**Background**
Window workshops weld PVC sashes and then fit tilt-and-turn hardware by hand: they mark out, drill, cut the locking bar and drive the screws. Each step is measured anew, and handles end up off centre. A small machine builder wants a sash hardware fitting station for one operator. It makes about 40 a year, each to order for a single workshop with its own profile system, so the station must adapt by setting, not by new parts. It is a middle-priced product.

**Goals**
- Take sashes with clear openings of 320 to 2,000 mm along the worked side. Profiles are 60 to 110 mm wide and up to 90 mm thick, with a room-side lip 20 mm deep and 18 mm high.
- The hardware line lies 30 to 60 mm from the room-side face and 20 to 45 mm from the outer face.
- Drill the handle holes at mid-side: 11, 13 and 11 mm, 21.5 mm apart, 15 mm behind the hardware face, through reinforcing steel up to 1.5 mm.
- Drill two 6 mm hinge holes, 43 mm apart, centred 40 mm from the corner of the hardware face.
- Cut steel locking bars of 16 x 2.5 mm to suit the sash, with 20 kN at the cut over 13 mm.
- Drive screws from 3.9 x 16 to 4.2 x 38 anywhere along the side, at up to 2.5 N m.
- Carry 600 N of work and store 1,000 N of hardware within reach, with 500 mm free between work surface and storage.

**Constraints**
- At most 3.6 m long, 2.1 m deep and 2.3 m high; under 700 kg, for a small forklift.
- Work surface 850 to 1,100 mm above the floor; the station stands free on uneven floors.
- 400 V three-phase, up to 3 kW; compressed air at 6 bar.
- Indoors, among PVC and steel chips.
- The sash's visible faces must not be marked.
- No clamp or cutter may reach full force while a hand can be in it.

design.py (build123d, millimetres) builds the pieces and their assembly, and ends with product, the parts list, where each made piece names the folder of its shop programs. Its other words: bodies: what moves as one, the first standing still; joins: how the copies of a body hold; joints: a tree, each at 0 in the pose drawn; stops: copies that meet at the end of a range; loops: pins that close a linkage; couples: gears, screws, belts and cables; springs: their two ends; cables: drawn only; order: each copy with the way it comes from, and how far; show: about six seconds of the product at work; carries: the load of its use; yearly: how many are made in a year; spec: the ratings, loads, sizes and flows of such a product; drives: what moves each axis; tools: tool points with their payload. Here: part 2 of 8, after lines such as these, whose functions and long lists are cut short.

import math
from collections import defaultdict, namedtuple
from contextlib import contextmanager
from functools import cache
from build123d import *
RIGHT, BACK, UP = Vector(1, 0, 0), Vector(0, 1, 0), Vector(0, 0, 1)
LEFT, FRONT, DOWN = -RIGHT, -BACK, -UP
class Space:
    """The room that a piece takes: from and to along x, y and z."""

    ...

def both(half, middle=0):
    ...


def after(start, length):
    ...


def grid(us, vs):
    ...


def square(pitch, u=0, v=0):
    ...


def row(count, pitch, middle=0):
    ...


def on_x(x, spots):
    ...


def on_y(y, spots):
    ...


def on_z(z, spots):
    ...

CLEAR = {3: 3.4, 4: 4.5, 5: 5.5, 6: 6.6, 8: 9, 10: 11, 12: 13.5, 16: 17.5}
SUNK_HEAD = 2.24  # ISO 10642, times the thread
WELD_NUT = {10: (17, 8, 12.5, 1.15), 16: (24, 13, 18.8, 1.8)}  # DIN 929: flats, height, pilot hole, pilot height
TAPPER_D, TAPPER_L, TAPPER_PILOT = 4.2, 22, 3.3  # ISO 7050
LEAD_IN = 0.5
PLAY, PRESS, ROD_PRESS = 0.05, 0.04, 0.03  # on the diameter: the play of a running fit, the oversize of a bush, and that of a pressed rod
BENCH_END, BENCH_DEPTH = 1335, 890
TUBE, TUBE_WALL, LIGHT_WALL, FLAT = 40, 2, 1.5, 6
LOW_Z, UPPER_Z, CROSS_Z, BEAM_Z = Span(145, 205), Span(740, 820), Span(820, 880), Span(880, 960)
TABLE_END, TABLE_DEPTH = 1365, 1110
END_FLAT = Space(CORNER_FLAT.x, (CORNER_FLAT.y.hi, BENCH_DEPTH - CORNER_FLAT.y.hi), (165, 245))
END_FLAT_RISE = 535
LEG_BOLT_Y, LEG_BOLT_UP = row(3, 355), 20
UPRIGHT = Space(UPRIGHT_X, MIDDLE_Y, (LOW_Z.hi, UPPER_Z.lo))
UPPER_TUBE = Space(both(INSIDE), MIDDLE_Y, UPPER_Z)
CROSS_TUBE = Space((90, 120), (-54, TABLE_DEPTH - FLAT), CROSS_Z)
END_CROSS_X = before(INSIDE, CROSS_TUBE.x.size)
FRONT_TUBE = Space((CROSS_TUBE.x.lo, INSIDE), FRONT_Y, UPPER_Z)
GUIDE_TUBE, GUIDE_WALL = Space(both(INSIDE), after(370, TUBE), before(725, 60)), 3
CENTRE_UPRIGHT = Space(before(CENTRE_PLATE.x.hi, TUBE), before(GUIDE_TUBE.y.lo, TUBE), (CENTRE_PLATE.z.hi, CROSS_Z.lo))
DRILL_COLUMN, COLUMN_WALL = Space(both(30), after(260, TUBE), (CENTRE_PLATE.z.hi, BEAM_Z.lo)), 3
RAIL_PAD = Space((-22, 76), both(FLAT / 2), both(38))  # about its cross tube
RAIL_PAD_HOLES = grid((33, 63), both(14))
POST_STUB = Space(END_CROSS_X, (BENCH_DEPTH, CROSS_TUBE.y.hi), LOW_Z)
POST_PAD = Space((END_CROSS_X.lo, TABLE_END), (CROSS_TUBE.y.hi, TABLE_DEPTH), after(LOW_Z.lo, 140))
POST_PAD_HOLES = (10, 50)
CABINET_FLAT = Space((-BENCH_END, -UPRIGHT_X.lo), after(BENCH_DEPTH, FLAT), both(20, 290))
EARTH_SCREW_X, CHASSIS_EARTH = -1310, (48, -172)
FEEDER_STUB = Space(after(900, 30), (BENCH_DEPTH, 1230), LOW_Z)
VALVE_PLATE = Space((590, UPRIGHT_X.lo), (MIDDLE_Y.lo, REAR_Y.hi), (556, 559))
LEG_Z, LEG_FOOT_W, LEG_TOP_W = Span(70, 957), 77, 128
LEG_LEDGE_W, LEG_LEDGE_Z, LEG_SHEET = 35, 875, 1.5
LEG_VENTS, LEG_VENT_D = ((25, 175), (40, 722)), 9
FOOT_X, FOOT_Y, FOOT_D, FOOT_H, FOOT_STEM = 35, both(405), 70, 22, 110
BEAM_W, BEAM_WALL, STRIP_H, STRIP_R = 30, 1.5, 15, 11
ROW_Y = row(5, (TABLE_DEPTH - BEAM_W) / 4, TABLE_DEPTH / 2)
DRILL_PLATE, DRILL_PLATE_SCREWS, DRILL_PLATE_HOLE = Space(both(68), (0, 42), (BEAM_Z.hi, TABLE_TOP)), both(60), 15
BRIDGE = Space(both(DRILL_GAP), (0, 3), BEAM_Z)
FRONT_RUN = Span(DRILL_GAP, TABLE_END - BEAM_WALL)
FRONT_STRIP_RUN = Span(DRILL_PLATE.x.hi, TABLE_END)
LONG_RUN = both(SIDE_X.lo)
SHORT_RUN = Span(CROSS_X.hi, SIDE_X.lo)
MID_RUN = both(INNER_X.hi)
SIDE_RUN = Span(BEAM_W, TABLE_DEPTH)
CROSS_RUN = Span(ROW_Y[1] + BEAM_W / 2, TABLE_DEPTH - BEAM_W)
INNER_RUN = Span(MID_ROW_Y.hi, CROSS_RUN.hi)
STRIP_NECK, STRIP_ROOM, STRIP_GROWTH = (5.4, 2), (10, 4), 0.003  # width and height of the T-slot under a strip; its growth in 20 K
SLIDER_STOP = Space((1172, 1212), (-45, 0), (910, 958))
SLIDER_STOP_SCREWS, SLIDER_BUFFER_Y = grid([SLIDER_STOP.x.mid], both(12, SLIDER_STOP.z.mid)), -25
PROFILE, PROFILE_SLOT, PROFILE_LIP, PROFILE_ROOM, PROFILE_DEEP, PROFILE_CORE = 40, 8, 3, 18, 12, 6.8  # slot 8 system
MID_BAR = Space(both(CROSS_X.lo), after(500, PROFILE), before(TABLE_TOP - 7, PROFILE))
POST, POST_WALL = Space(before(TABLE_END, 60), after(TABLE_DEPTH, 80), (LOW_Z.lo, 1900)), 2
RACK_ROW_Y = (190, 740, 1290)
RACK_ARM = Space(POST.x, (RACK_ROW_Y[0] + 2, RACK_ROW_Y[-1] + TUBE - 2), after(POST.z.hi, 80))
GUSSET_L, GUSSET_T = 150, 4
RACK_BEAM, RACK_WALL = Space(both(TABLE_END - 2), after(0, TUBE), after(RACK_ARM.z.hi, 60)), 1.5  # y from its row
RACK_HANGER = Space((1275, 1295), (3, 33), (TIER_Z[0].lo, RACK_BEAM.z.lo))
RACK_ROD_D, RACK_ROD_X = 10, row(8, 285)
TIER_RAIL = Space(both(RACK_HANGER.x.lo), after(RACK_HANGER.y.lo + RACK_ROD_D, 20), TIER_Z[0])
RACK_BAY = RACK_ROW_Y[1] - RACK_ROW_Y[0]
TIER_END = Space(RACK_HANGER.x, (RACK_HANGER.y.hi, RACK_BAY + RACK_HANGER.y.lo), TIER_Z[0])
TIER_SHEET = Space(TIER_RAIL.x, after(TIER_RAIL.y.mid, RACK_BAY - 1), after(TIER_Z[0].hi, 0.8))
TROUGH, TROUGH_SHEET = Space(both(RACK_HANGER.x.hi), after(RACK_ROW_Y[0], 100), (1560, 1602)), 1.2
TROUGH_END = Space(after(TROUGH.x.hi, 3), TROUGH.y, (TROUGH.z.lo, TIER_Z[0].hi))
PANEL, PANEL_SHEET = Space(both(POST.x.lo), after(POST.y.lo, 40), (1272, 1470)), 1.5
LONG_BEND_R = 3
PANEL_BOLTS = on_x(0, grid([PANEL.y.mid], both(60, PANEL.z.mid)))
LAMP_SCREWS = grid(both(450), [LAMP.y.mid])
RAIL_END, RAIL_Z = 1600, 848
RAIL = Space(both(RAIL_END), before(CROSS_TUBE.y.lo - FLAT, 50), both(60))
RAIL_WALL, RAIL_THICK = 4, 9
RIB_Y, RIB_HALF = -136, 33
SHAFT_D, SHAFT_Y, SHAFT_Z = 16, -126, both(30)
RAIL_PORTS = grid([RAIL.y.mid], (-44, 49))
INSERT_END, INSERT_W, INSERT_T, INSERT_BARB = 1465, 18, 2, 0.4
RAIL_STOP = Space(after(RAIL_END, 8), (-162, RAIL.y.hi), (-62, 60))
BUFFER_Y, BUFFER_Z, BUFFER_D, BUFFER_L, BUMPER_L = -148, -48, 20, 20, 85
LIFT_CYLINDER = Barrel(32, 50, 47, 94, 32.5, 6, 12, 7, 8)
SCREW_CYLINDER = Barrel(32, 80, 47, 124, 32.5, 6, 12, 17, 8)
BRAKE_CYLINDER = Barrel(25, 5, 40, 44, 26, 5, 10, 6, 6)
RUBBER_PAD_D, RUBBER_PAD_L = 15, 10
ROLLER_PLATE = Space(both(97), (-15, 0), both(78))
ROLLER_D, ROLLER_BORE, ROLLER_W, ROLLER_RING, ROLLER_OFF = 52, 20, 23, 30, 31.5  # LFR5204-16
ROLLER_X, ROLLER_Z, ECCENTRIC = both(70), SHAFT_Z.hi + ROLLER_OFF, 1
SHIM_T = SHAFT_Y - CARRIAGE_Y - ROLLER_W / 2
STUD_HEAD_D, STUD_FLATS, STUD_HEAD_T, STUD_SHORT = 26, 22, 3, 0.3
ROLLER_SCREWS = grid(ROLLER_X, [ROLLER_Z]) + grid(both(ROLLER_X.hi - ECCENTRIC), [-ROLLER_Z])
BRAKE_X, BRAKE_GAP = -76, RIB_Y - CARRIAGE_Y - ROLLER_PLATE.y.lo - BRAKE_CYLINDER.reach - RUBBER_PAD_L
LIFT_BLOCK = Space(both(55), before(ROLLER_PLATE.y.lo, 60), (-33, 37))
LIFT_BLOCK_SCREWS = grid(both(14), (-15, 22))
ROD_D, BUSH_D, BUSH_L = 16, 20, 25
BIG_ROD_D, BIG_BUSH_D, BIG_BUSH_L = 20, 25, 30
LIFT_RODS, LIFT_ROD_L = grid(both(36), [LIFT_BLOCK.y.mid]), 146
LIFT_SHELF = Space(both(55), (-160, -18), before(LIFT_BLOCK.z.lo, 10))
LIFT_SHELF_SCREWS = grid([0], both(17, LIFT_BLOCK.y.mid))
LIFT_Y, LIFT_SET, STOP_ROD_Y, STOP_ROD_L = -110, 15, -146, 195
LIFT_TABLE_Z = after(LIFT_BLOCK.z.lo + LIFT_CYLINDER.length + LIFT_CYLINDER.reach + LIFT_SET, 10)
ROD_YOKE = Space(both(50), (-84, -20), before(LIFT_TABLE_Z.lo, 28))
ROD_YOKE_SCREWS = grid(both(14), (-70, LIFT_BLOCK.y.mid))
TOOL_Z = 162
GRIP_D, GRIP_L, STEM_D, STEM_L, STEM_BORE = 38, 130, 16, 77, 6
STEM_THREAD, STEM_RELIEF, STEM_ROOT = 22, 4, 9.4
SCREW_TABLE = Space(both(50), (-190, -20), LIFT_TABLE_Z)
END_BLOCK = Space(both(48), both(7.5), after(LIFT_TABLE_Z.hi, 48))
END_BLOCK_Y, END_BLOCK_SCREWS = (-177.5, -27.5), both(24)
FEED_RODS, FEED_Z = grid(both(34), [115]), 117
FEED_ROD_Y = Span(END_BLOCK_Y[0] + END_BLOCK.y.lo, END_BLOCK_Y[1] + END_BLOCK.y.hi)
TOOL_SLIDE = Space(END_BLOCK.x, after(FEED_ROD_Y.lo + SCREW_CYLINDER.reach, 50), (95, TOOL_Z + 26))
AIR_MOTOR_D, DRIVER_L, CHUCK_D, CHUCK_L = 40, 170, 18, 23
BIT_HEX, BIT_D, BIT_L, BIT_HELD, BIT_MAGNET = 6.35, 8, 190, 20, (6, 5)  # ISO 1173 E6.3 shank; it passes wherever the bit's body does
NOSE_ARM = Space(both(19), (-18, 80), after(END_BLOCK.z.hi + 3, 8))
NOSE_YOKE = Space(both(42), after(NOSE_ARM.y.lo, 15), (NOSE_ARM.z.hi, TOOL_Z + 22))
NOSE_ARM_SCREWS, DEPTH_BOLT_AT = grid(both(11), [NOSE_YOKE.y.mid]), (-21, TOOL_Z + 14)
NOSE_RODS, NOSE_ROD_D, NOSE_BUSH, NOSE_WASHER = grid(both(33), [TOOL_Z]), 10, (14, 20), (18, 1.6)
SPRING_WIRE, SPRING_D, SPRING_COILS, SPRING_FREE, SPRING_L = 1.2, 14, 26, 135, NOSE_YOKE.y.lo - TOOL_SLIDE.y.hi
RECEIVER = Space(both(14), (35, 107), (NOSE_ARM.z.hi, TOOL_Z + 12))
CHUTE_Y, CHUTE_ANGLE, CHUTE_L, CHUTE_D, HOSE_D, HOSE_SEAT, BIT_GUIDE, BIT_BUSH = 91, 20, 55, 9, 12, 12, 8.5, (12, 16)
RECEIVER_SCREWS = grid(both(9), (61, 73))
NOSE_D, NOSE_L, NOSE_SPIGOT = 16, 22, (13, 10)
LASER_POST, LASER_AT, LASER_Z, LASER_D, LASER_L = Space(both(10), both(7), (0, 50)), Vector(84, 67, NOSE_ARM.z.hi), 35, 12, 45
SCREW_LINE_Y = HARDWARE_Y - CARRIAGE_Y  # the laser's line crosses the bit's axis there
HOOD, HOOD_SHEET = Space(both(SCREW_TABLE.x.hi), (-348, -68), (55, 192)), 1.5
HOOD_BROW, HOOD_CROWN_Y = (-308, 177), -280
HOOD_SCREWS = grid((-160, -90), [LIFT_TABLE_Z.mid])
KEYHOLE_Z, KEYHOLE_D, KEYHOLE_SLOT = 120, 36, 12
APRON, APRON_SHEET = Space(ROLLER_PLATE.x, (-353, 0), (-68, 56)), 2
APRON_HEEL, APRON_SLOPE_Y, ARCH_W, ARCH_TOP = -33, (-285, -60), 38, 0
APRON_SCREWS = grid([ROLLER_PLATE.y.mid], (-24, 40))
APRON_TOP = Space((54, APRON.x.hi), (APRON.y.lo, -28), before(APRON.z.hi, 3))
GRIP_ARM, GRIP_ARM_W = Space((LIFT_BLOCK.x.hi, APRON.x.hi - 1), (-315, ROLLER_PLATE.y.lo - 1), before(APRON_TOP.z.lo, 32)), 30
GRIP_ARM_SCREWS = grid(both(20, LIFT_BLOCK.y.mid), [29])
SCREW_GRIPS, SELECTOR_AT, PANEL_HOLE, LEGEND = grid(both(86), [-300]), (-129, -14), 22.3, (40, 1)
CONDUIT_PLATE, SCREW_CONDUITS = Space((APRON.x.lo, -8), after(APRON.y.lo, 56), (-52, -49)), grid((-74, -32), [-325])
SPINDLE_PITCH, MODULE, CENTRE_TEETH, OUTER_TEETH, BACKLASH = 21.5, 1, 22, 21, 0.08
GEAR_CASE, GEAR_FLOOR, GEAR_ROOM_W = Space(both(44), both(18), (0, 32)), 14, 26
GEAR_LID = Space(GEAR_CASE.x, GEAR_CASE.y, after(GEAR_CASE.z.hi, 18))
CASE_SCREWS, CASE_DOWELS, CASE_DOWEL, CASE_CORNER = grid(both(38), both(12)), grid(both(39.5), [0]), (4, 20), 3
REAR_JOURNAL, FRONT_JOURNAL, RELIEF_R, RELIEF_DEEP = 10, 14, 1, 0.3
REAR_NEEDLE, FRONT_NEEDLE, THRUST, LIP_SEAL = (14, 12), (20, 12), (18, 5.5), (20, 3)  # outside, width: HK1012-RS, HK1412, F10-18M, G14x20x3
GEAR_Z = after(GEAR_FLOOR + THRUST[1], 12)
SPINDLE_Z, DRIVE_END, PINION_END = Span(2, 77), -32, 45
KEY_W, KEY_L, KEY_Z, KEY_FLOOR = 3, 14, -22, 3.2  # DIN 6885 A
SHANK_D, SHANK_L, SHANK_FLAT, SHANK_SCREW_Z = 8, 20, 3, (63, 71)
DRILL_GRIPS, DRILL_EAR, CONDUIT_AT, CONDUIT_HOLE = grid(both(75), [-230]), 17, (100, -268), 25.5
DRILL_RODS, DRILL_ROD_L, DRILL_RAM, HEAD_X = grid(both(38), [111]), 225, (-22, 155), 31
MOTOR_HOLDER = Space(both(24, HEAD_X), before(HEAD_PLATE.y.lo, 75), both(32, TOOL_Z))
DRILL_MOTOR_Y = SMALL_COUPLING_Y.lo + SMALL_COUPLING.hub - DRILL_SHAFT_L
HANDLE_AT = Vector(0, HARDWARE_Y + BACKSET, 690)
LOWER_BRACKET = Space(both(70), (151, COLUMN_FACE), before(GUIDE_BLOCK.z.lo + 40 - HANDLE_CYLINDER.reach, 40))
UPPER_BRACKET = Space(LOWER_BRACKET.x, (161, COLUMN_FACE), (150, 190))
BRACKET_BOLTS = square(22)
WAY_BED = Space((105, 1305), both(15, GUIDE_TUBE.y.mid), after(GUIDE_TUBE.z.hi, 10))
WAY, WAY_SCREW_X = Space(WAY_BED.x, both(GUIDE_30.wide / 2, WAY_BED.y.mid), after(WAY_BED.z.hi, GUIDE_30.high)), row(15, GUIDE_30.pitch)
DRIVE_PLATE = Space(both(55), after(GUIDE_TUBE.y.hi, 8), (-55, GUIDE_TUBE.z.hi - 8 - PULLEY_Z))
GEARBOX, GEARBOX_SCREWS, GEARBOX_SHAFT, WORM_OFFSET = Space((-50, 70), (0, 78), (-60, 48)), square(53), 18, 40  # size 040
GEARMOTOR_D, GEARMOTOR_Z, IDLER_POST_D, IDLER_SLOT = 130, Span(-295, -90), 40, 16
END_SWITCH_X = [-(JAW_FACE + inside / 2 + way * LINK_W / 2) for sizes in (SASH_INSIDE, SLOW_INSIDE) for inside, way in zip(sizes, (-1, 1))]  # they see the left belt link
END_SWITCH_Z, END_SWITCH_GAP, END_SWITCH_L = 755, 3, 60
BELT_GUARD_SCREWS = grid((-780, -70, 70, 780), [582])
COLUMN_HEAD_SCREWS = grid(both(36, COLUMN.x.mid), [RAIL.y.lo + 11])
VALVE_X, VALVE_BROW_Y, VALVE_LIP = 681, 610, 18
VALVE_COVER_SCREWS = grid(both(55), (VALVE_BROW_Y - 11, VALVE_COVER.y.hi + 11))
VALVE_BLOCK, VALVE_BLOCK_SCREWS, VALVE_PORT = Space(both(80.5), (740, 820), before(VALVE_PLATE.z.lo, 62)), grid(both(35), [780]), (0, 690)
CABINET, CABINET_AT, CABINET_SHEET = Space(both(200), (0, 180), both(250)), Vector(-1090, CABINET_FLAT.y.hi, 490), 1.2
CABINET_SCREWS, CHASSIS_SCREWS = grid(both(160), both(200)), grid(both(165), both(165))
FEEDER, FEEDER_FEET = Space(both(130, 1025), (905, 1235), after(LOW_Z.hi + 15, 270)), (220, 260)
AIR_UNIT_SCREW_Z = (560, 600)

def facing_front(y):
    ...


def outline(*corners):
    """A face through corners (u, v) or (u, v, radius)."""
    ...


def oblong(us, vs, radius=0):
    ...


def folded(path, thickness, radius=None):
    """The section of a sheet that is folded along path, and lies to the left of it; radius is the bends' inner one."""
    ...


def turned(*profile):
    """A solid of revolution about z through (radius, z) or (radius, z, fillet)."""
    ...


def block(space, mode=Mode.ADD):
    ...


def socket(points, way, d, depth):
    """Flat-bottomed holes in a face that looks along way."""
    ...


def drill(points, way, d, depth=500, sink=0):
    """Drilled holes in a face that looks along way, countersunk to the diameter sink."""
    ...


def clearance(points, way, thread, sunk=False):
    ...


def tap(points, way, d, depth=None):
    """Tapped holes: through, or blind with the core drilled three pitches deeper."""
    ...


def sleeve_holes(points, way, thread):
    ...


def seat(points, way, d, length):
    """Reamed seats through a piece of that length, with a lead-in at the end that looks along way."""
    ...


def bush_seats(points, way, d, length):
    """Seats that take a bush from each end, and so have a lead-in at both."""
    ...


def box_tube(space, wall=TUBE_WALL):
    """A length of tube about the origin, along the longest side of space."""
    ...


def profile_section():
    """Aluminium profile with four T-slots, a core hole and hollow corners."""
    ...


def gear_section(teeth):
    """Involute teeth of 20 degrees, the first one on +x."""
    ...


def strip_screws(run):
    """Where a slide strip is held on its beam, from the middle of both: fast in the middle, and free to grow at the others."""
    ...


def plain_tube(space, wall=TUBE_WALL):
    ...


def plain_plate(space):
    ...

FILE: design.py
def make_air_upright():
    """The upright that carries the air unit."""
    with BuildPart() as tube:
        box_tube(UPRIGHT)
        sleeve_holes(on_y(TUBE / 2, [(0, z - UPRIGHT.z.mid) for z in AIR_UNIT_SCREW_Z]), BACK, 8)
    return tube.part


def make_centre_upright():
    return plain_tube(CENTRE_UPRIGHT)


def make_drill_column():
    with BuildPart() as tube:
        box_tube(DRILL_COLUMN, COLUMN_WALL)
        for bracket in (LOWER_BRACKET, UPPER_BRACKET):
            level = HANDLE_AT.Z + bracket.z.mid - DRILL_COLUMN.z.mid
            sleeve_holes(on_y(TUBE / 2, [(x, z + level) for x, z in BRACKET_BOLTS]), BACK, 8)
    return tube.part


def make_upper_tube():
    return plain_tube(UPPER_TUBE, LIGHT_WALL)


def make_middle_tube():
    """The upper tube that carries the sliders' end switches."""
    with BuildPart() as tube:
        box_tube(UPPER_TUBE, LIGHT_WALL)
        drill(on_y(TUBE / 2, grid(END_SWITCH_X, [END_SWITCH_Z - UPPER_Z.mid])), BACK, 12.5)
    return tube.part


def make_front_tube():
    return plain_tube(FRONT_TUBE)


def make_guide_tube():
    with BuildPart() as tube:
        box_tube(GUIDE_TUBE, GUIDE_WALL)
        drill(on_z(GUIDE_TUBE.z.size / 2, [(x + middle, 0) for middle in both(WAY.x.mid) for x in WAY_SCREW_X]), UP, CLEAR[8], 2 * GUIDE_WALL)
    return tube.part


def make_way_bed():
    with BuildPart() as bed:
        Box(*WAY_BED.size)
        tap(on_z(WAY_BED.z.size / 2, grid(WAY_SCREW_X, [0])), UP, 8)
    return bed.part


def make_cross_tube():
    return plain_tube(CROSS_TUBE)


def make_rail_pad():
    with BuildPart() as pad:
        with BuildSketch(facing_front(RAIL_PAD.y.hi)):
            add(oblong(RAIL_PAD.x, RAIL_PAD.z, 5))
        extrude(amount=FLAT)
        clearance(on_y(RAIL_PAD.y.hi, RAIL_PAD_HOLES), BACK, 6)
    return pad.part


def make_post_stub():
    return plain_tube(POST_STUB)


def make_post_pad():
    with BuildPart() as pad:
        Box(*POST_PAD.size)
        clearance(on_y(FLAT / 2, grid([POST.x.mid - POST_PAD.x.mid], POST_PAD_HOLES)), BACK, 10)
    return pad.part


def make_cabinet_flat():
    with BuildPart() as flat:
        Box(*CABINET_FLAT.size)
        tap(on_y(FLAT / 2, [(CABINET_AT.X + x - CABINET_FLAT.x.mid, 0) for x, z in CABINET_SCREWS if z > 0]), BACK, 6)
        tap(on_y(FLAT / 2, [(EARTH_SCREW_X - CABINET_FLAT.x.mid, 0)]), BACK, 6)
    return flat.part


def make_feeder_stub():
    with BuildPart() as tube:
        box_tube(FEEDER_STUB)
        sleeve_holes(on_z(LOW_Z.size / 2, grid([0], both(FEEDER_FEET[1] / 2, FEEDER.y.mid - FEEDER_STUB.y.mid))), UP, 10)
    return tube.part


def make_valve_plate():
    """About the middle of the valve cover."""
    with BuildPart() as plate:
        block(Space([x - VALVE_X for x in VALVE_PLATE.x], [y - VALVE_PLATE.y.mid for y in VALVE_PLATE.y], both(VALVE_PLATE.z.size / 2)))
        with Locations((0, -VALVE_PLATE.y.mid, VALVE_PLATE.z.size / 2)):
            clearance(on_z(0, VALVE_COVER_SCREWS), UP, 4)
            clearance(on_z(0, VALVE_BLOCK_SCREWS), UP, 5)
            clearance(on_z(0, [(x - VALVE_X, y) for x, y in BELT_GUARD_SCREWS[-1:]]), UP, 5)
            drill(on_z(0, [VALVE_PORT]), UP, 50)
    return plate.part


def make_gearbox_plate():
    with BuildPart() as plate:
        with BuildSketch(Plane.XZ):
            add(oblong(DRIVE_PLATE.x, DRIVE_PLATE.z, 6))
        extrude(amount=-DRIVE_PLATE.y.size)
        clearance(on_y(0, GEARBOX_SCREWS), FRONT, 6)
    return plate.part


def make_idler_plate():
    """The slot tensions the belt."""
    with BuildPart() as plate:
        with BuildSketch(Plane.XZ):
            add(oblong(DRIVE_PLATE.x, DRIVE_PLATE.z, 6))
            SlotCenterToCenter(IDLER_SLOT, CLEAR[12], mode=Mode.SUBTRACT)
        extrude(amount=-DRIVE_PLATE.y.size)
    return plate.part


# ---------------------------------------------------------------- side legs

LEG_INNER_L = BENCH_DEPTH - 2 * LEG_SHEET
LEG_SOLE_Z = after(LEG_Z.lo, FLAT)
LEG_BOLTS = grid(LEG_BOLT_Y, [END_FLAT.z.mid + LEG_BOLT_UP + rise for rise in (0, END_FLAT_RISE)])


def make_leg_face():
    bend = 2 * LEG_SHEET
    with BuildPart() as face:
        with BuildSketch(Plane.XZ):
            add(outline((0, LEG_Z.lo), (LEG_FOOT_W, LEG_Z.lo), (LEG_FOOT_W, LEG_SOLE_Z.hi), (LEG_TOP_W, LEG_Z.hi, bend), (LEG_LEDGE_W, LEG_Z.hi), (LEG_LEDGE_W, LEG_LEDGE_Z, LEG_SHEET), (0, LEG_LEDGE_Z, bend)))
            with Locations(LEG_VENTS):
                Circle(LEG_VENT_D / 2, mode=Mode.SUBTRACT)
        extrude(amount=LEG_SHEET / 2, both=True)
    return face.part


def make_leg_inner_wall():
    with BuildPart() as wall:
        with BuildSketch(Plane.XZ):
            add(folded([(LEG_LEDGE_W, LEG_Z.hi - LEG_SHEET), (LEG_LEDGE_W, LEG_LEDGE_Z), (0, LEG_LEDGE_Z), (0, LEG_SOLE_Z.hi)], LEG_SHEET))
        extrude(amount=LEG_INNER_L / 2, both=True)
        drill(on_x(0, LEG_BOLTS), LEFT, WELD_NUT[10][2])
    return wall.part


def make_leg_outer_wall():
    with BuildPart() as wall:
        with BuildSketch(Plane.XZ):
            add(folded([(LEG_FOOT_W, LEG_SOLE_Z.hi), (LEG_TOP_W, LEG_Z.hi), (LEG_LEDGE_W, LEG_Z.hi)], LEG_SHEET))
        extrude(amount=LEG_INNER_L / 2, both=True)
    return wall.part


def make_leg_sole():
    with BuildPart() as sole:
        block(Space((0, LEG_FOOT_W), both(LEG_INNER_L / 2), (0, FLAT)))
        drill(on_z(FLAT, grid([FOOT_X], FOOT_Y)), UP, WELD_NUT[16][2])
    return sole.part


# ---------------------------------------------------------------- table


def table_beam(run, pilots=None, bar_bolt=None, sleeved=()):
    with BuildPart() as beam:
        box_tube(Space(run, (0, BEAM_W), BEAM_Z), BEAM_WALL)
        drill(on_z(BEAM_Z.size / 2, grid(pilots or strip_screws(run), [0])), UP, TAPPER_PILOT, 2 * BEAM_WALL)
        if bar_bolt:
            clearance([bar_bolt], BACK, 8)
        if sleeved:
            sleeve_holes(on_y(BEAM_W / 2, [(x - run.mid, z - BEAM_Z.mid) for x, z in sleeved]), BACK, 8)
    return beam.part


def slide_strip(run):
    """Its T-slot slides on the collar screws, and its ends have room to grow."""
    (neck, lip), (room, high) = STRIP_NECK, STRIP_ROOM
    half = [(room / 2, lip + high), (room / 2, lip), (neck / 2, lip), (neck / 2, 0), (BEAM_W / 2, 0), (BEAM_W / 2, STRIP_H, STRIP_R)]
    with BuildPart() as strip:
        with BuildSketch(Plane.YZ):
            add(outline(*half, *[(-u, *rest) for u, *rest in half[::-1]]))
        extrude(amount=run.size / 2 - round(STRIP_GROWTH * run.size / 2), both=True)
        drill([UP * STRIP_H], UP, CLEAR[4], sink=SUNK_HEAD * 4 + 2)  # the screw's head lies 1 under the face
    return strip.part


def make_front_beam():
    shift = FRONT_STRIP_RUN.mid - FRONT_RUN.mid
    return table_beam(FRONT_RUN, [x + shift for x in strip_screws(FRONT_STRIP_RUN)] + [DRILL_PLATE_SCREWS.hi - FRONT_RUN.mid], sleeved=SLIDER_STOP_SCREWS)


def make_long_beam():
    return table_beam(LONG_RUN)


def make_short_beam():
    return table_beam(SHORT_RUN)


def make_mid_beam():
    return table_beam(MID_RUN)


def make_side_beam():
    return table_beam(SIDE_RUN)


def make_cross_beam():
    return table_beam(CROSS_RUN, bar_bolt=Vector(MID_BAR.y.mid - CROSS_RUN.mid, BEAM_W / 2, MID_BAR.z.mid - BEAM_Z.mid))


def make_inner_beam():
    return table_beam(INNER_RUN)


def make_front_strip():
    return slide_strip(FRONT_STRIP_RUN)


def make_long_strip():
    return slide_strip(LONG_RUN)


def make_short_strip():
    return slide_strip(SHORT_RUN)


def make_mid_strip():
    return slide_strip(MID_RUN)


def make_side_strip():
    return slide_strip(SIDE_RUN)


def make_cross_strip():
    return slide_strip(CROSS_RUN)


def make_inner_strip():
    return slide_strip(INNER_RUN)


def tube_cap(w, h, wall, thickness):
    with BuildPart() as cap:
        with BuildSketch():
            RectangleRounded(w, h, 2 * wall)
        extrude(amount=thickness)
    return cap.part


def make_beam_cap():
    return tube_cap(BEAM_W, BEAM_Z.size, BEAM_WALL, BEAM_WALL)


def make_bridge_plate():
    return plain_plate(BRIDGE)


def make_drill_plate():
    with BuildPart() as plate:
        block(Space(DRILL_PLATE.x, DRILL_PLATE.y, (0, STRIP_H)))
        drill(on_z(STRIP_H, grid(row(3, SPINDLE_PITCH), [HANDLE_AT.Y])), UP, DRILL_PLATE_HOLE)
        drill(on_z(STRIP_H, grid(DRILL_PLATE_SCREWS, ROW_Y[:1])), UP, CLEAR[4], sink=SUNK_HEAD * 4 + 2)
    return plate.part


def make_slider_stop():
    """About the middle of its face on the front beam; its buffer ends a slider's way outward."""
    x, z = SLIDER_STOP.x, SLIDER_STOP.z
    with BuildPart() as stop:
        block(Space(both(x.size / 2), SLIDER_STOP.y, both(z.size / 2)))
        tap(on_y(SLIDER_STOP.y.hi, [(u - x.mid, v - z.mid) for u, v in SLIDER_STOP_SCREWS]), BACK, 8, 18)
        tap([Vector(-x.size / 2, SLIDER_BUFFER_Y, 0)], LEFT, 6, 10)
    return stop.part


def make_mid_bar():
    with BuildPart() as bar:
        extrude(Plane.YZ * profile_section(), amount=MID_BAR.x.hi, both=True)
        for way in (LEFT, RIGHT):
            socket([way * MID_BAR.x.hi], way, 8, 20)  # M8 in the core
    return bar.part


# ---------------------------------------------------------------- posts and rack

POST_BOLT_Z = [POST_PAD.z.mid + z for z in POST_PAD_HOLES] + [CROSS_Z.hi - POST_PAD.z.size / 2 - z for z in POST_PAD_HOLES]
RACK_BOLTS = grid(both(POST.x.mid), [y + RACK_BEAM.y.mid for y in RACK_ROW_Y])


def make_post():
    with BuildPart() as post:
        box_tube(POST, POST_WALL)
        sleeve_holes(on_y(POST.y.size / 2, [(0, z - POST.z.mid) for z in POST_BOLT_Z]), BACK, 10)
        sleeve_holes([Vector(POST.x.size / 2, p.Y - POST.y.mid, p.Z - POST.z.mid) for p in PANEL_BOLTS], RIGHT, 10)
    return post.part


def make_rack_arm():
    with BuildPart() as arm:
        box_tube(RACK_ARM, POST_WALL)
        sleeve_holes(on_z(RACK_ARM.z.size / 2, [(0, y - RACK_ARM.y.mid) for x, y in RACK_BOLTS if x > 0]), UP, 10)
    return arm.part


def make_rack_gusset():
    """From the corner between a post's front and its arm."""
    with BuildPart() as gusset:
        with BuildSketch(Plane.YZ):
            add(outline((-10, 0), (-GUSSET_L, 0), (-GUSSET_L, -10), (-10, -GUSSET_L), (0, -GUSSET_L), (0, -10)))
        extrude(amount=GUSSET_T / 2, both=True)
    return gusset.part


def make_arm_cap():
    return tube_cap(RACK_ARM.x.size, RACK_ARM.z.size, POST_WALL, RACK_ARM.y.lo - RACK_ROW_Y[0])


def make_rack_beam():
    with BuildPart() as beam:
        box_tube(RACK_BEAM, RACK_WALL)
        sleeve_holes(on_z(RACK_BEAM.z.size / 2, grid(both(POST.x.mid), [0])), UP, 10)
    return beam.part


def make_rack_beam_cap():
    return tube_cap(RACK_BEAM.y.size, RACK_BEAM.z.size, RACK_WALL, TABLE_END - RACK_BEAM.x.hi)


def make_rack_hanger():
    return plain_tube(RACK_HANGER, RACK_WALL)


def make_rack_rod():
    with BuildPart() as rod:
        Cylinder(RACK_ROD_D / 2, RACK_HANGER.z.size)
    return rod.part


def make_tier_rail():
    return plain_tube(TIER_RAIL, RACK_WALL)


def make_tier_end():
    return plain_tube(TIER_END, RACK_WALL)


def make_tier_sheet():
    """Notched for the rods of the next row."""
    rod_y = RACK_BAY + RACK_HANGER.y.lo - TIER_SHEET.y.mid
    with BuildPart() as sheet:
        with BuildSketch():
            Rectangle(TIER_SHEET.x.size, TIER_SHEET.y.size)
            with Locations(grid(RACK_ROD_X, [rod_y - 1])):
                Rectangle(RACK_ROD_D + 2, 40, align=(Align.CENTER, Align.MIN), mode=Mode.SUBTRACT)
            with Locations([(x, y - RACK_ROW_Y[0] - TIER_SHEET.y.mid) for x, y in LAMP_SCREWS]):
                Circle(CLEAR[5] / 2, mode=Mode.SUBTRACT)
        extrude(amount=TIER_SHEET.z.size / 2, both=True)
    return sheet.part


def make_trough():
    half, high = TROUGH.y.size / 2, TROUGH.z.size
    with BuildPart() as trough:
        with BuildSketch(Plane.YZ):
            add(folded([(-half, high), (-half, 0), (half, 0), (half, high)], TROUGH_SHEET, LONG_BEND_R))
        extrude(amount=TROUGH.x.hi, both=True)
    return trough.part


def make_trough_end():
    return plain_plate(TROUGH_END)


def make_cross_panel():
    deep, half = PANEL.y.size, PANEL.z.size / 2
    with BuildPart() as panel:
        with BuildSketch(Plane.YZ):
            add(folded([(deep, half), (0, half), (0, -half), (deep, -half)], PANEL_SHEET, LONG_BEND_R))
        extrude(amount=PANEL.x.hi - 2 * PANEL_SHEET, both=True)
    return panel.part


def make_panel_end():
    with BuildPart() as end:
        Box(2 * PANEL_SHEET, PANEL.y.size, PANEL.z.size)
        clearance([Vector(PANEL_SHEET, 0, p.Z - PANEL.z.mid) for p in PANEL_BOLTS], RIGHT, 10)
    return end.part


# ---------------------------------------------------------------- front rail


def rail_pad_holes():
    """x and z of the bolts that hold the rail, about its middle."""
    pads = [(hand * CROSS_TUBE.x.mid, hand) for hand in (-1, 1)] + [(hand * END_CROSS_X.mid, -hand) for hand in (-1, 1)]
    return [(x + hand * u, CROSS_Z.mid - RAIL_Z + v) for x, hand in pads for u, v in RAIL_PAD_HOLES]


def rail_section():
    front, back, top = RAIL.y.lo, RAIL.y.hi, RAIL.z.hi
    near, far, web = front + RAIL_WALL, back - RAIL_WALL, RAIL_WALL / 2
    with BuildSketch() as section:
        add(outline((back, -top, 3), (back, top, 3), (front, top, 3), (front, RIB_HALF, 1), (RIB_Y, RIB_HALF), (RIB_Y, -RIB_HALF), (front, -RIB_HALF, 1), (front, -top, 3)))
        add(outline((near, web, 3), (back - RAIL_THICK, web, 3), (back - RAIL_THICK, 24, 3), (far, 30, 3), (far, top - RAIL_WALL, 3), (near, top - RAIL_WALL, 3)), mode=Mode.SUBTRACT)
        add(outline((near, -web, 3), (back - RAIL_THICK, -web, 3), (back - RAIL_THICK, -24, 3), (far, -30, 3), (far, RAIL_THICK - top, 3), (near, RAIL_THICK - top, 3)), mode=Mode.SUBTRACT)
        with Locations(RAIL_PORTS):
            Circle(8)
            Circle(PROFILE_CORE / 2, mode=Mode.SUBTRACT)
        with Locations(grid([SHAFT_Y], SHAFT_Z)):
            Circle(SHAFT_D / 2, mode=Mode.SUBTRACT)
        add(oblong(after(RIB_Y, INSERT_T), both(INSERT_W / 2 + 0.2)), mode=Mode.SUBTRACT)
        add(oblong(after(RIB_Y, 8), both(PROFILE_SLOT / 2)), mode=Mode.SUBTRACT)
        add(oblong(after(RIB_Y + INSERT_T + 4, 6), both(7), 1.5), mode=Mode.SUBTRACT)
        add(oblong((RIB_Y + 15, front), both(14), 2), mode=Mode.SUBTRACT)
    return section.sketch


def make_rail():
    with BuildPart() as rail:
        extrude(Plane.YZ * rail_section(), amount=RAIL_END, both=True)
        drill(on_y(RAIL.y.hi, rail_pad_holes()), BACK, 6, RAIL_THICK + 1)  # M6
        drill(on_z(RAIL.z.lo, COLUMN_HEAD_SCREWS), DOWN, 6, RAIL_THICK + 1)  # M6
        for way in (LEFT, RIGHT):
            socket(on_x(way.X * RAIL_END, RAIL_PORTS), way, 8, 22)  # M8 in the ports
    return rail.part


def make_rail_shaft():
    with BuildPart() as shaft:
        Cylinder(SHAFT_D / 2, RAIL.x.size, rotation=(0, 90, 0))
    return shaft.part


def make_rail_insert():
    """The green cover that the carriages' brakes press on; its barbed legs snap into the rail's slot."""
    leg, lip = PROFILE_SLOT / 2 - 0.1, INSERT_T + 4.1
    half = [(0, INSERT_W / 2), (INSERT_T, INSERT_W / 2), (INSERT_T, leg), (lip, leg), (lip, leg + 0.1 + INSERT_BARB), (lip + 2.5, leg - 0.2), (lip + 2.5, leg - 1.2), (INSERT_T, leg - 1.2)]
    with BuildPart() as insert:
        with BuildSketch(Plane.YZ):
            add(outline(*half, *[(u, -v) for u, v in half[::-1]]))
        extrude(amount=INSERT_END, both=True)
    return insert.part


def make_rail_end_plate():
    with BuildPart() as plate:
        with BuildSketch(Plane.YZ):
            add(oblong(RAIL_STOP.y, RAIL_STOP.z, 4))
        extrude(amount=RAIL_STOP.x.size / 2, both=True)
        clearance(on_x(RAIL_STOP.x.size / 2, RAIL_PORTS), RIGHT, 8)
        tap(on_x(RAIL_STOP.x.size / 2, [(BUFFER_Y, BUFFER_Z)]), RIGHT, 6)
    return plate.part


# ---------------------------------------------------------------- what both carriages share

BRAKE_SCREWS = square(BRAKE_CYLINDER.pitch, BRAKE_X)[::3]
LIFT_CYLINDER_SCREWS = square(LIFT_CYLINDER.pitch, 0, LIFT_Y)


def make_roller_plate():
    with BuildPart() as plate:
        with BuildSketch(Plane.XZ):
            add(oblong(ROLLER_PLATE.x, ROLLER_PLATE.z, 6))
        extrude(amount=ROLLER_PLATE.y.size)
        clearance(on_y(0, ROLLER_SCREWS), BACK, 10)
        tap(on_y(0, LIFT_BLOCK_SCREWS), BACK, 8)
        drill(on_y(0, [(BRAKE_X, 0)]), BACK, RUBBER_PAD_D + 2)
        clearance(on_y(0, BRAKE_SCREWS), BACK, 5, sunk=True)
        for way in (LEFT, RIGHT):
            tap(on_x(way.X * ROLLER_PLATE.x.hi, APRON_SCREWS), way, 5, 10)
        tap(on_x(ROLLER_PLATE.x.hi, [(ROLLER_PLATE.y.mid, BUFFER_Z)]), RIGHT, 6, 12)
    return plate.part


def roller_stud(offset):
    r, top = (ROLLER_BORE - 0.02) / 2, SHIM_T + ROLLER_W
    with BuildPart() as stud:
        add(turned((0, STUD_SHORT), (r - LEAD_IN, STUD_SHORT), (r, STUD_SHORT + LEAD_IN), (r, top), (STUD_HEAD_D / 2, top), (STUD_HEAD_D / 2, top + STUD_HEAD_T), (0, top + STUD_HEAD_T)))
        tap([Vector(offset, 0, top + STUD_HEAD_T)], UP, 10)
        if offset:
            with BuildSketch(Plane.XY.offset(top)):
                Circle(STUD_HEAD_D)
                RegularPolygon(STUD_FLATS / 2, 6, major_radius=False, mode=Mode.SUBTRACT)  # for a thin spanner, from under the rail
            extrude(amount=STUD_HEAD_T, mode=Mode.SUBTRACT)
    return stud.part


def make_roller_stud():
    return roller_stud(0)


def make_eccentric_stud():
    return roller_stud(ECCENTRIC)


def make_lift_block():
    with BuildPart() as body:
        block(LIFT_BLOCK)
        bush_seats(on_z(LIFT_BLOCK.z.hi, LIFT_RODS), UP, BIG_BUSH_D, LIFT_BLOCK.z.size)
        clearance(on_y(LIFT_BLOCK.y.lo, LIFT_BLOCK_SCREWS), FRONT, 8)
        tap(on_z(LIFT_BLOCK.z.lo, LIFT_SHELF_SCREWS), DOWN, 8, 18)
        for way in (LEFT, RIGHT):
            tap(on_x(way.X * LIFT_BLOCK.x.hi, GRIP_ARM_SCREWS), way, 8, 18)
    return body.part


def make_lift_shelf():
    x, y, top = LIFT_SHELF.x, LIFT_SHELF.y, LIFT_SHELF.z.hi
    with BuildPart() as shelf:
        with BuildSketch(Plane.XY.offset(LIFT_SHELF.z.lo)):
            add(outline((x.lo, y.hi, 5), (x.lo, LIFT_Y, 20), (-16, y.lo, 10), (16, y.lo, 10), (x.hi, LIFT_Y, 20), (x.hi, y.hi, 5)))
        extrude(amount=LIFT_SHELF.z.size)
        drill(on_z(top, LIFT_RODS), UP, BIG_ROD_D + 2)
        clearance(on_z(top, LIFT_SHELF_SCREWS + [(0, STOP_ROD_Y)]), UP, 8)
        clearance(on_z(top, LIFT_CYLINDER_SCREWS), UP, 6)
    return shelf.part


def guide_rod(d, length, thread=None):
    """Hardened and ground shaft, from z = 0 down, with lead-ins."""
    r = d / 2
    with BuildPart() as rod:
        add(turned((0, 0), (r - 1, 0), (r, -1), (r, 1 - length), (r - 1, -length), (0, -length)))
        if thread:
            tap([Vector()], UP, thread, 2.5 * thread)
    return rod.part


def make_lift_rod():
    return guide_rod(BIG_ROD_D, LIFT_ROD_L)


def make_rod_yoke():
    """Holds both lift rods over its whole depth, and carries the tool's table."""
    with BuildPart() as yoke:
        block(ROD_YOKE)
        seat(on_z(ROD_YOKE.z.lo, LIFT_RODS), DOWN, BIG_ROD_D - ROD_PRESS, ROD_YOKE.z.size)
        tap(on_z(ROD_YOKE.z.hi, ROD_YOKE_SCREWS), UP, 8)
    return yoke.part


def lift_table_holes():
    clearance(on_z(LIFT_TABLE_Z.hi, ROD_YOKE_SCREWS + [(0, LIFT_Y)]), UP, 8, sunk=True)
    tap(on_z(LIFT_TABLE_Z.hi, [(0, STOP_ROD_Y)]), UP, 8)


def make_grip():
    r = GRIP_D / 2
    with BuildPart() as grip:
        add(turned((0, 0), (r - 2, 0), (r - 1, 1), (r, GRIP_L / 3, 200), (r - 1, GRIP_L - 14, 20), (r - 9, GRIP_L), (0, GRIP_L)))
        drill([Vector()], DOWN, STEM_BORE)
        tap([Vector()], DOWN, 12, STEM_THREAD + 4)
        tap([UP * GRIP_L], UP, 12, 18)
    return grip.part


def make_grip_stem():
    """Hollow for the button's lead; M12 at both ends."""
    half = [(STEM_BORE / 2, -STEM_THREAD), (5, -STEM_THREAD), (6, 1 - STEM_THREAD), (6, -STEM_RELIEF), (STEM_ROOT / 2, -STEM_RELIEF), (STEM_ROOT / 2, 0), (STEM_D / 2, 0)]
    with BuildPart() as stem:
        add(turned(*half, *[(r, STEM_L - z) for r, z in half[::-1]]))
    return stem.part


# ---------------------------------------------------------------- screwdriver

CHUTE_WAY = Vector(0, -math.cos(math.radians(CHUTE_ANGLE)), math.sin(math.radians(CHUTE_ANGLE)))
CHUTE_MOUTH = Vector(0, CHUTE_Y, TOOL_Z) + CHUTE_WAY * CHUTE_L
RECEIVER_REAR = Vector(0, (CHUTE_MOUTH - CHUTE_WAY.cross(RIGHT) * (RECEIVER.z.hi - TOOL_Z)).Y, TOOL_Z)
HOSE_SCREW = CHUTE_MOUTH - CHUTE_WAY * (HOSE_SEAT / 2) + RIGHT * RECEIVER.x.hi
NOSE_SCREW = Vector(RECEIVER.x.hi, RECEIVER.y.hi - NOSE_SPIGOT[1] / 2, TOOL_Z)
LASER_PLACE = Pos(LASER_AT) * Rot(0, 0, math.degrees(math.atan2(LASER_AT.X, SCREW_LINE_Y - LASER_AT.Y)))
LASER_REAR = Vector(0, LASER_POST.y.hi + 4 - LASER_L, LASER_Z)
LASER_POST_SCREWS = grid(both(5), [0])
LASER_ARM_SCREWS = [tuple((LASER_PLACE * Pos(*spot)).position)[:2] for spot in LASER_POST_SCREWS]
SLIDE_SET_SCREW = Vector(0, TOOL_SLIDE.y.mid, TOOL_SLIDE.z.hi)


def make_screw_table():
    with BuildPart() as table:
        with BuildSketch(Plane.XY.offset(LIFT_TABLE_Z.lo)):
            add(oblong(SCREW_TABLE.x, SCREW_TABLE.y, 4))
        extrude(amount=LIFT_TABLE_Z.size)
        lift_table_holes()
        clearance(on_z(LIFT_TABLE_Z.lo, grid(END_BLOCK_SCREWS, END_BLOCK_Y)), DOWN, 5, sunk=True)
        for way in (LEFT, RIGHT):
            tap(on_x(way.X * SCREW_TABLE.x.hi, HOOD_SCREWS), way, 4, 10)
    return table.part


def make_end_block():
    with BuildPart() as body:
        block(END_BLOCK)
        seat(on_y(END_BLOCK.y.hi, FEED_RODS), BACK, ROD_D, END_BLOCK.y.size)
        drill(on_y(END_BLOCK.y.hi, [(0, FEED_Z)]), BACK, 14)
        clearance(on_y(END_BLOCK.y.hi, square(SCREW_CYLINDER.pitch, 0, FEED_Z)), BACK, 6, sunk=True)
        tap(on_z(END_BLOCK.z.lo, grid(END_BLOCK_SCREWS, [0])), DOWN, 5, 11)
        drill(on_z(END_BLOCK.z.hi, [(x, 0) for x, _ in FEED_RODS]), UP, 6, END_BLOCK.z.hi - FEED_RODS[0][1])  # M6
    return body.part


def make_feed_rod():
    return guide_rod(ROD_D, FEED_ROD_Y.size)


def make_tool_slide():
    x, z, face = TOOL_SLIDE.x, TOOL_SLIDE.z, TOOL_SLIDE.y.hi
    with BuildPart() as slide:
        with BuildSketch(facing_front(face)):
            add(outline((x.lo, z.lo, 3), (x.hi, z.lo, 3), (x.hi, z.hi, 14), (x.lo, z.hi, 14)))
        extrude(amount=TOOL_SLIDE.y.size)
        bush_seats(on_y(face, FEED_RODS), BACK, BUSH_D, TOOL_SLIDE.y.size)
        bush_seats(on_y(face, NOSE_RODS), BACK, NOSE_BUSH[0], TOOL_SLIDE.y.size)
        seat(on_y(TOOL_SLIDE.y.lo, [(0, TOOL_Z)]), FRONT, AIR_MOTOR_D, TOOL_SLIDE.y.size)
        clearance(on_y(face, [(0, FEED_Z)]), BACK, 8)
        drill([SLIDE_SET_SCREW + BACK * y for y in both(12)], UP, 6, (z.hi - TOOL_Z) / 2)  # M6
    return slide.part


def make_nose_rod():
    return guide_rod(NOSE_ROD_D, NOSE_YOKE.y.hi - TOOL_SLIDE.y.lo, 6)


def make_nose_spring():
    return ring(SPRING_D - 2 * SPRING_WIRE, SPRING_D, SPRING_L)

def make_nose_yoke():
    """The nose rides on its two rods in the tool slide, and springs hold it forward."""
    face = NOSE_YOKE.y.lo
    with BuildPart() as yoke:
        block(NOSE_YOKE)
        seat(on_y(face, NOSE_RODS), FRONT, NOSE_ROD_D - ROD_PRESS, NOSE_YOKE.y.size)
        drill(on_y(face, [(0, TOOL_Z)]), FRONT, BIT_D + 2)
        tap(on_y(face, [DEPTH_BOLT_AT]), FRONT, 6)
        tap(on_z(NOSE_YOKE.z.lo, NOSE_ARM_SCREWS), DOWN, 5, 10)
    return yoke.part


def make_nose_arm():
    x, y, ear = NOSE_ARM.x, NOSE_ARM.y, NOSE_ARM.y.hi - LASER_AT.Y
    with BuildPart() as arm:
        with BuildSketch(Plane.XY.offset(NOSE_ARM.z.lo)):
            add(outline((x.lo, y.lo, 2), (x.hi, y.lo, 2), (x.hi, LASER_AT.Y - ear, 8), (LASER_AT.X + ear, LASER_AT.Y - ear, 2), (LASER_AT.X + ear, y.hi, 2), (x.lo, y.hi, 2)))
        extrude(amount=NOSE_ARM.z.size)
        clearance(on_z(NOSE_ARM.z.lo, NOSE_ARM_SCREWS), DOWN, 5, sunk=True)
        clearance(on_z(NOSE_ARM.z.lo, RECEIVER_SCREWS + LASER_ARM_SCREWS), DOWN, 4, sunk=True)
    return arm.part


def make_receiver():
    """The screw is blown down the chute, in front of the bit; the bend is flat enough for one of 38."""
    y, z, across = RECEIVER.y, RECEIVER.z, CHUTE_WAY.cross(RIGHT) * (RECEIVER.z.hi - TOOL_Z)
    brow, chin = CHUTE_MOUTH + across, CHUTE_MOUTH - across
    foot = brow.Y + (brow.Z - z.hi) / math.tan(math.radians(CHUTE_ANGLE))
    with BuildPart() as body:
        with BuildSketch(Plane.YZ):
            add(outline((chin.Y, z.lo), (y.hi, z.lo), (y.hi, z.hi), (foot, z.hi, 20), (brow.Y, brow.Z), (chin.Y, chin.Z)))
        extrude(amount=RECEIVER.x.hi, both=True)
        drill([Vector(0, y.hi, TOOL_Z)], BACK, BIT_GUIDE)
        drill([Vector(0, y.hi, TOOL_Z)], BACK, CHUTE_D, y.hi - CHUTE_Y + 14)
        drill([Vector(0, y.hi, TOOL_Z)], BACK, NOSE_SPIGOT[0], NOSE_SPIGOT[1] + 0.5)
        drill([RECEIVER_REAR], FRONT, BIT_BUSH[0], BIT_BUSH[1] + 1)
        drill([CHUTE_MOUTH], CHUTE_WAY, CHUTE_D, CHUTE_L - 1)
        drill([CHUTE_MOUTH], CHUTE_WAY, HOSE_D, HOSE_SEAT)
        tap(on_z(z.lo, RECEIVER_SCREWS), DOWN, 4, 10)
        drill([HOSE_SCREW, NOSE_SCREW], RIGHT, 4, RECEIVER.x.hi - 3)  # M4
    return body.part


def make_laser_post():
    with BuildPart() as post:
        block(LASER_POST)
        seat(on_y(LASER_POST.y.lo, [(0, LASER_Z)]), FRONT, LASER_D, LASER_POST.y.size)
        tap(on_z(0, LASER_POST_SCREWS), DOWN, 4, 10)
        drill([UP * LASER_POST.z.hi], UP, 4, LASER_POST.z.hi - LASER_Z)  # M4
    return post.part


HOOD_PATH = [(HOOD.y.hi, HOOD.z.hi), (HOOD_CROWN_Y, HOOD.z.hi), HOOD_BROW, (HOOD.y.lo, HOOD.z.lo)]
HOOD_FACE = Plane(origin=(0, HOOD.y.lo, HOOD.z.lo), x_dir=RIGHT, z_dir=(0, HOOD.z.lo - HOOD_BROW[1], HOOD_BROW[0] - HOOD.y.lo))
KEYHOLE_UP = (KEYHOLE_Z - HOOD.z.lo) / HOOD_FACE.y_dir.Z


def make_hood():
    with BuildPart() as hood:
        with BuildSketch(Plane.YZ):
            add(folded(HOOD_PATH, HOOD_SHEET))
        extrude(amount=HOOD.x.hi, both=True)
        with BuildSketch(HOOD_FACE):
            with Locations((0, KEYHOLE_UP)):
                Circle(KEYHOLE_D / 2)
            add(outline((-KEYHOLE_SLOT / 2, -1), (KEYHOLE_SLOT / 2, -1), (KEYHOLE_D / 2 - 3, KEYHOLE_UP), (3 - KEYHOLE_D / 2, KEYHOLE_UP)))
        extrude(amount=2 * HOOD_SHEET, both=True, mode=Mode.SUBTRACT)
    return hood.part


def make_hood_side():
    back, crown, brow, toe = HOOD_PATH
    with BuildPart() as side:
        with BuildSketch(Plane.YZ):
            add(outline(back, (*crown, 2 * HOOD_SHEET), (*brow, 2 * HOOD_SHEET), toe, (HOOD.y.hi, HOOD.z.lo)))
        extrude(amount=HOOD_SHEET / 2, both=True)
        clearance(on_x(HOOD_SHEET / 2, HOOD_SCREWS), RIGHT, 4)
    return side.part


def apron_half(hand):
    """Too deep for the brake as one U, the apron is welded from two halves and ground flush; hand is 1 on the right."""
    side, y, z = hand * APRON.x.hi, APRON.y, APRON.z
    with BuildPart() as apron:
        with BuildSketch(Plane.XY.offset(z.lo)):
            add(folded([(side, y.hi), (side, y.lo), (0, y.lo)][::hand], APRON_SHEET))
        extrude(amount=z.size)
        with BuildSketch(Plane.YZ):
            add(outline((APRON_SLOPE_Y[0], z.lo), (y.hi, z.lo), (y.hi, APRON_HEEL), (APRON_SLOPE_Y[1], APRON_HEEL)))
        extrude(amount=APRON.x.size, both=True, mode=Mode.SUBTRACT)
        with BuildSketch(facing_front(y.lo)):
            add(outline((-ARCH_W / 2, z.lo), (ARCH_W / 2, z.lo), (ARCH_W / 2, ARCH_TOP, ARCH_W / 2), (-ARCH_W / 2, ARCH_TOP, ARCH_W / 2)))
        extrude(amount=APRON_SHEET, mode=Mode.SUBTRACT)
        clearance(on_x(side + hand * APRON_SHEET, APRON_SCREWS), RIGHT * hand, 5)
        if hand > 0:
            socket(on_x(side + APRON_SHEET, [SELECTOR_AT]), RIGHT, PANEL_HOLE, APRON_SHEET)
    return apron.part


def make_left_apron():
    return apron_half(-1)


def make_right_apron():
    return apron_half(1)


def make_grip_arm():
    """About its middle height. It takes the hands' force past the apron to the lift block, is cranked away from the hood, and is drilled for either side."""
    x, y, half = GRIP_ARM.x, GRIP_ARM.y, GRIP_ARM.z.size / 2
    root, end, drop = x.lo + GRIP_ARM_W, x.hi - GRIP_ARM_W, GRIP_ARM.z.mid - GRIP_ARM_SCREWS[0][1]
    with BuildPart() as arm:
        with BuildSketch():
            add(outline((x.lo, y.hi), (x.lo, -100, 20), (end, -130, 20), (end, y.lo), (x.hi, y.lo), (x.hi, -120, 20), (root, -90, 20), (root, y.hi)))
        extrude(amount=half, both=True)
        clearance(on_x(root, grid([u for u, _ in GRIP_ARM_SCREWS], both(drop))), RIGHT, 8)
        tap(on_z(half, SCREW_GRIPS[1:]), UP, 12)
    return arm.part


def make_conduit_plate():
    x, y = CONDUIT_PLATE.x, CONDUIT_PLATE.y
    with BuildPart() as plate:
        with BuildSketch(Plane.XY.offset(CONDUIT_PLATE.z.lo)):
            add(outline((x.lo, y.lo, APRON_SHEET), (x.hi, y.lo), (x.hi, y.hi, 8), (x.lo, y.hi)))
        extrude(amount=CONDUIT_PLATE.z.size)
        drill(on_z(CONDUIT_PLATE.z.hi, SCREW_CONDUITS), UP, CONDUIT_HOLE)
    return plate.part


def make_apron_top():
    x, y = APRON_TOP.x, APRON_TOP.y
    with BuildPart() as top:
        with BuildSketch():
            add(outline((x.lo, y.lo), (x.hi, y.lo, APRON_SHEET), (x.hi, y.hi), (x.lo, y.hi, 5)))
        extrude(amount=APRON_TOP.z.size / 2, both=True)
        clearance(on_z(APRON_TOP.z.size / 2, SCREW_GRIPS[1:]), UP, 12)
    return top.part


# ---------------------------------------------------------------- gear heads

SPINDLE_X = row(3, SPINDLE_PITCH)


def make_gear_case():
    with BuildPart() as case:
        with BuildSketch():
            add(oblong(GEAR_CASE.x, GEAR_CASE.y, CASE_CORNER))
        extrude(amount=GEAR_CASE.z.size)
        with BuildSketch(Plane.XY.offset(GEAR_FLOOR)):
            SlotCenterToCenter(2 * SPINDLE_PITCH, GEAR_ROOM_W)
        extrude(amount=GEAR_CASE.z.size, mode=Mode.SUBTRACT)
        seat(on_z(GEAR_FLOOR, grid(SPINDLE_X, [0])), UP, REAR_NEEDLE[0], GEAR_FLOOR)
        clearance(on_z(GEAR_CASE.z.hi, CASE_SCREWS), UP, 5)
        drill(on_z(GEAR_CASE.z.hi, CASE_DOWELS), UP, CASE_DOWEL[0], CASE_DOWEL[1] / 2 + 0.5)
    return case.part


def make_gear_lid():
    with BuildPart() as lid:
        with BuildSketch():
            add(oblong(GEAR_LID.x, GEAR_LID.y, CASE_CORNER))
        extrude(amount=GEAR_LID.z.size)
        drill(on_z(GEAR_LID.z.size, grid(SPINDLE_X, [0])), UP, FRONT_NEEDLE[0], sink=FRONT_NEEDLE[0] + 0.6)
        clearance(on_z(GEAR_LID.z.size, CASE_SCREWS), UP, 5)
        drill(on_z(0, CASE_DOWELS), DOWN, CASE_DOWEL[0], CASE_DOWEL[1] / 2 + 0.5)
    return lid.part


def pinion_shaft(teeth, low, high, holds_drill):
    rear, front = REAR_JOURNAL / 2, FRONT_JOURNAL / 2
    with BuildPart(mode=Mode.PRIVATE) as shaft:
        add(turned((0, low), (rear - LEAD_IN, low), (rear, low + LEAD_IN), (rear, GEAR_Z.lo), (front, GEAR_Z.lo), (front, high - LEAD_IN), (front - LEAD_IN, high), (0, high)))
        with BuildSketch(Plane.XY.offset(GEAR_Z.lo)):
            add(gear_section(teeth))
        extrude(amount=GEAR_Z.size)
        for r, z in ((rear, GEAR_Z.lo - RELIEF_R), (front, GEAR_Z.hi + RELIEF_R)):
            with Locations(UP * z):
                Torus(r + RELIEF_R - RELIEF_DEEP, RELIEF_R, mode=Mode.SUBTRACT)  # run-out for the grinding wheel
        if holds_drill:
            drill([UP * high], UP, SHANK_D, SHANK_L + 1)
            drill(on_y(front, grid([0], SHANK_SCREW_Z)), BACK, 4, front - 1)  # M4, onto the shank's flat
    return shaft.part


def make_outer_spindle():
    return pinion_shaft(OUTER_TEETH, *SPINDLE_Z, True)


def key_section():
    with BuildSketch(facing_front(KEY_FLOOR), mode=Mode.PRIVATE) as key:
        with Locations((0, KEY_Z)):
            SlotOverall(KEY_L, KEY_W, rotation=90)
    return key.sketch


def make_centre_spindle():
    with BuildPart() as spindle:
        add(pinion_shaft(CENTRE_TEETH, DRIVE_END, SPINDLE_Z.hi, True))
        extrude(key_section(), amount=KEY_W, dir=BACK, mode=Mode.SUBTRACT)
    return spindle.part


def make_drive_pinion():
    return pinion_shaft(CENTRE_TEETH, DRIVE_END, PINION_END, False)


# ---------------------------------------------------------------- hinge drill

HOLDER_SET_SCREW = Vector(HEAD_X, DRILL_MOTOR_Y - 12, MOTOR_HOLDER.z.hi)
HEAD_CASE_SCREWS = [(HEAD_X + x, TOOL_Z + y) for x, y in CASE_SCREWS]
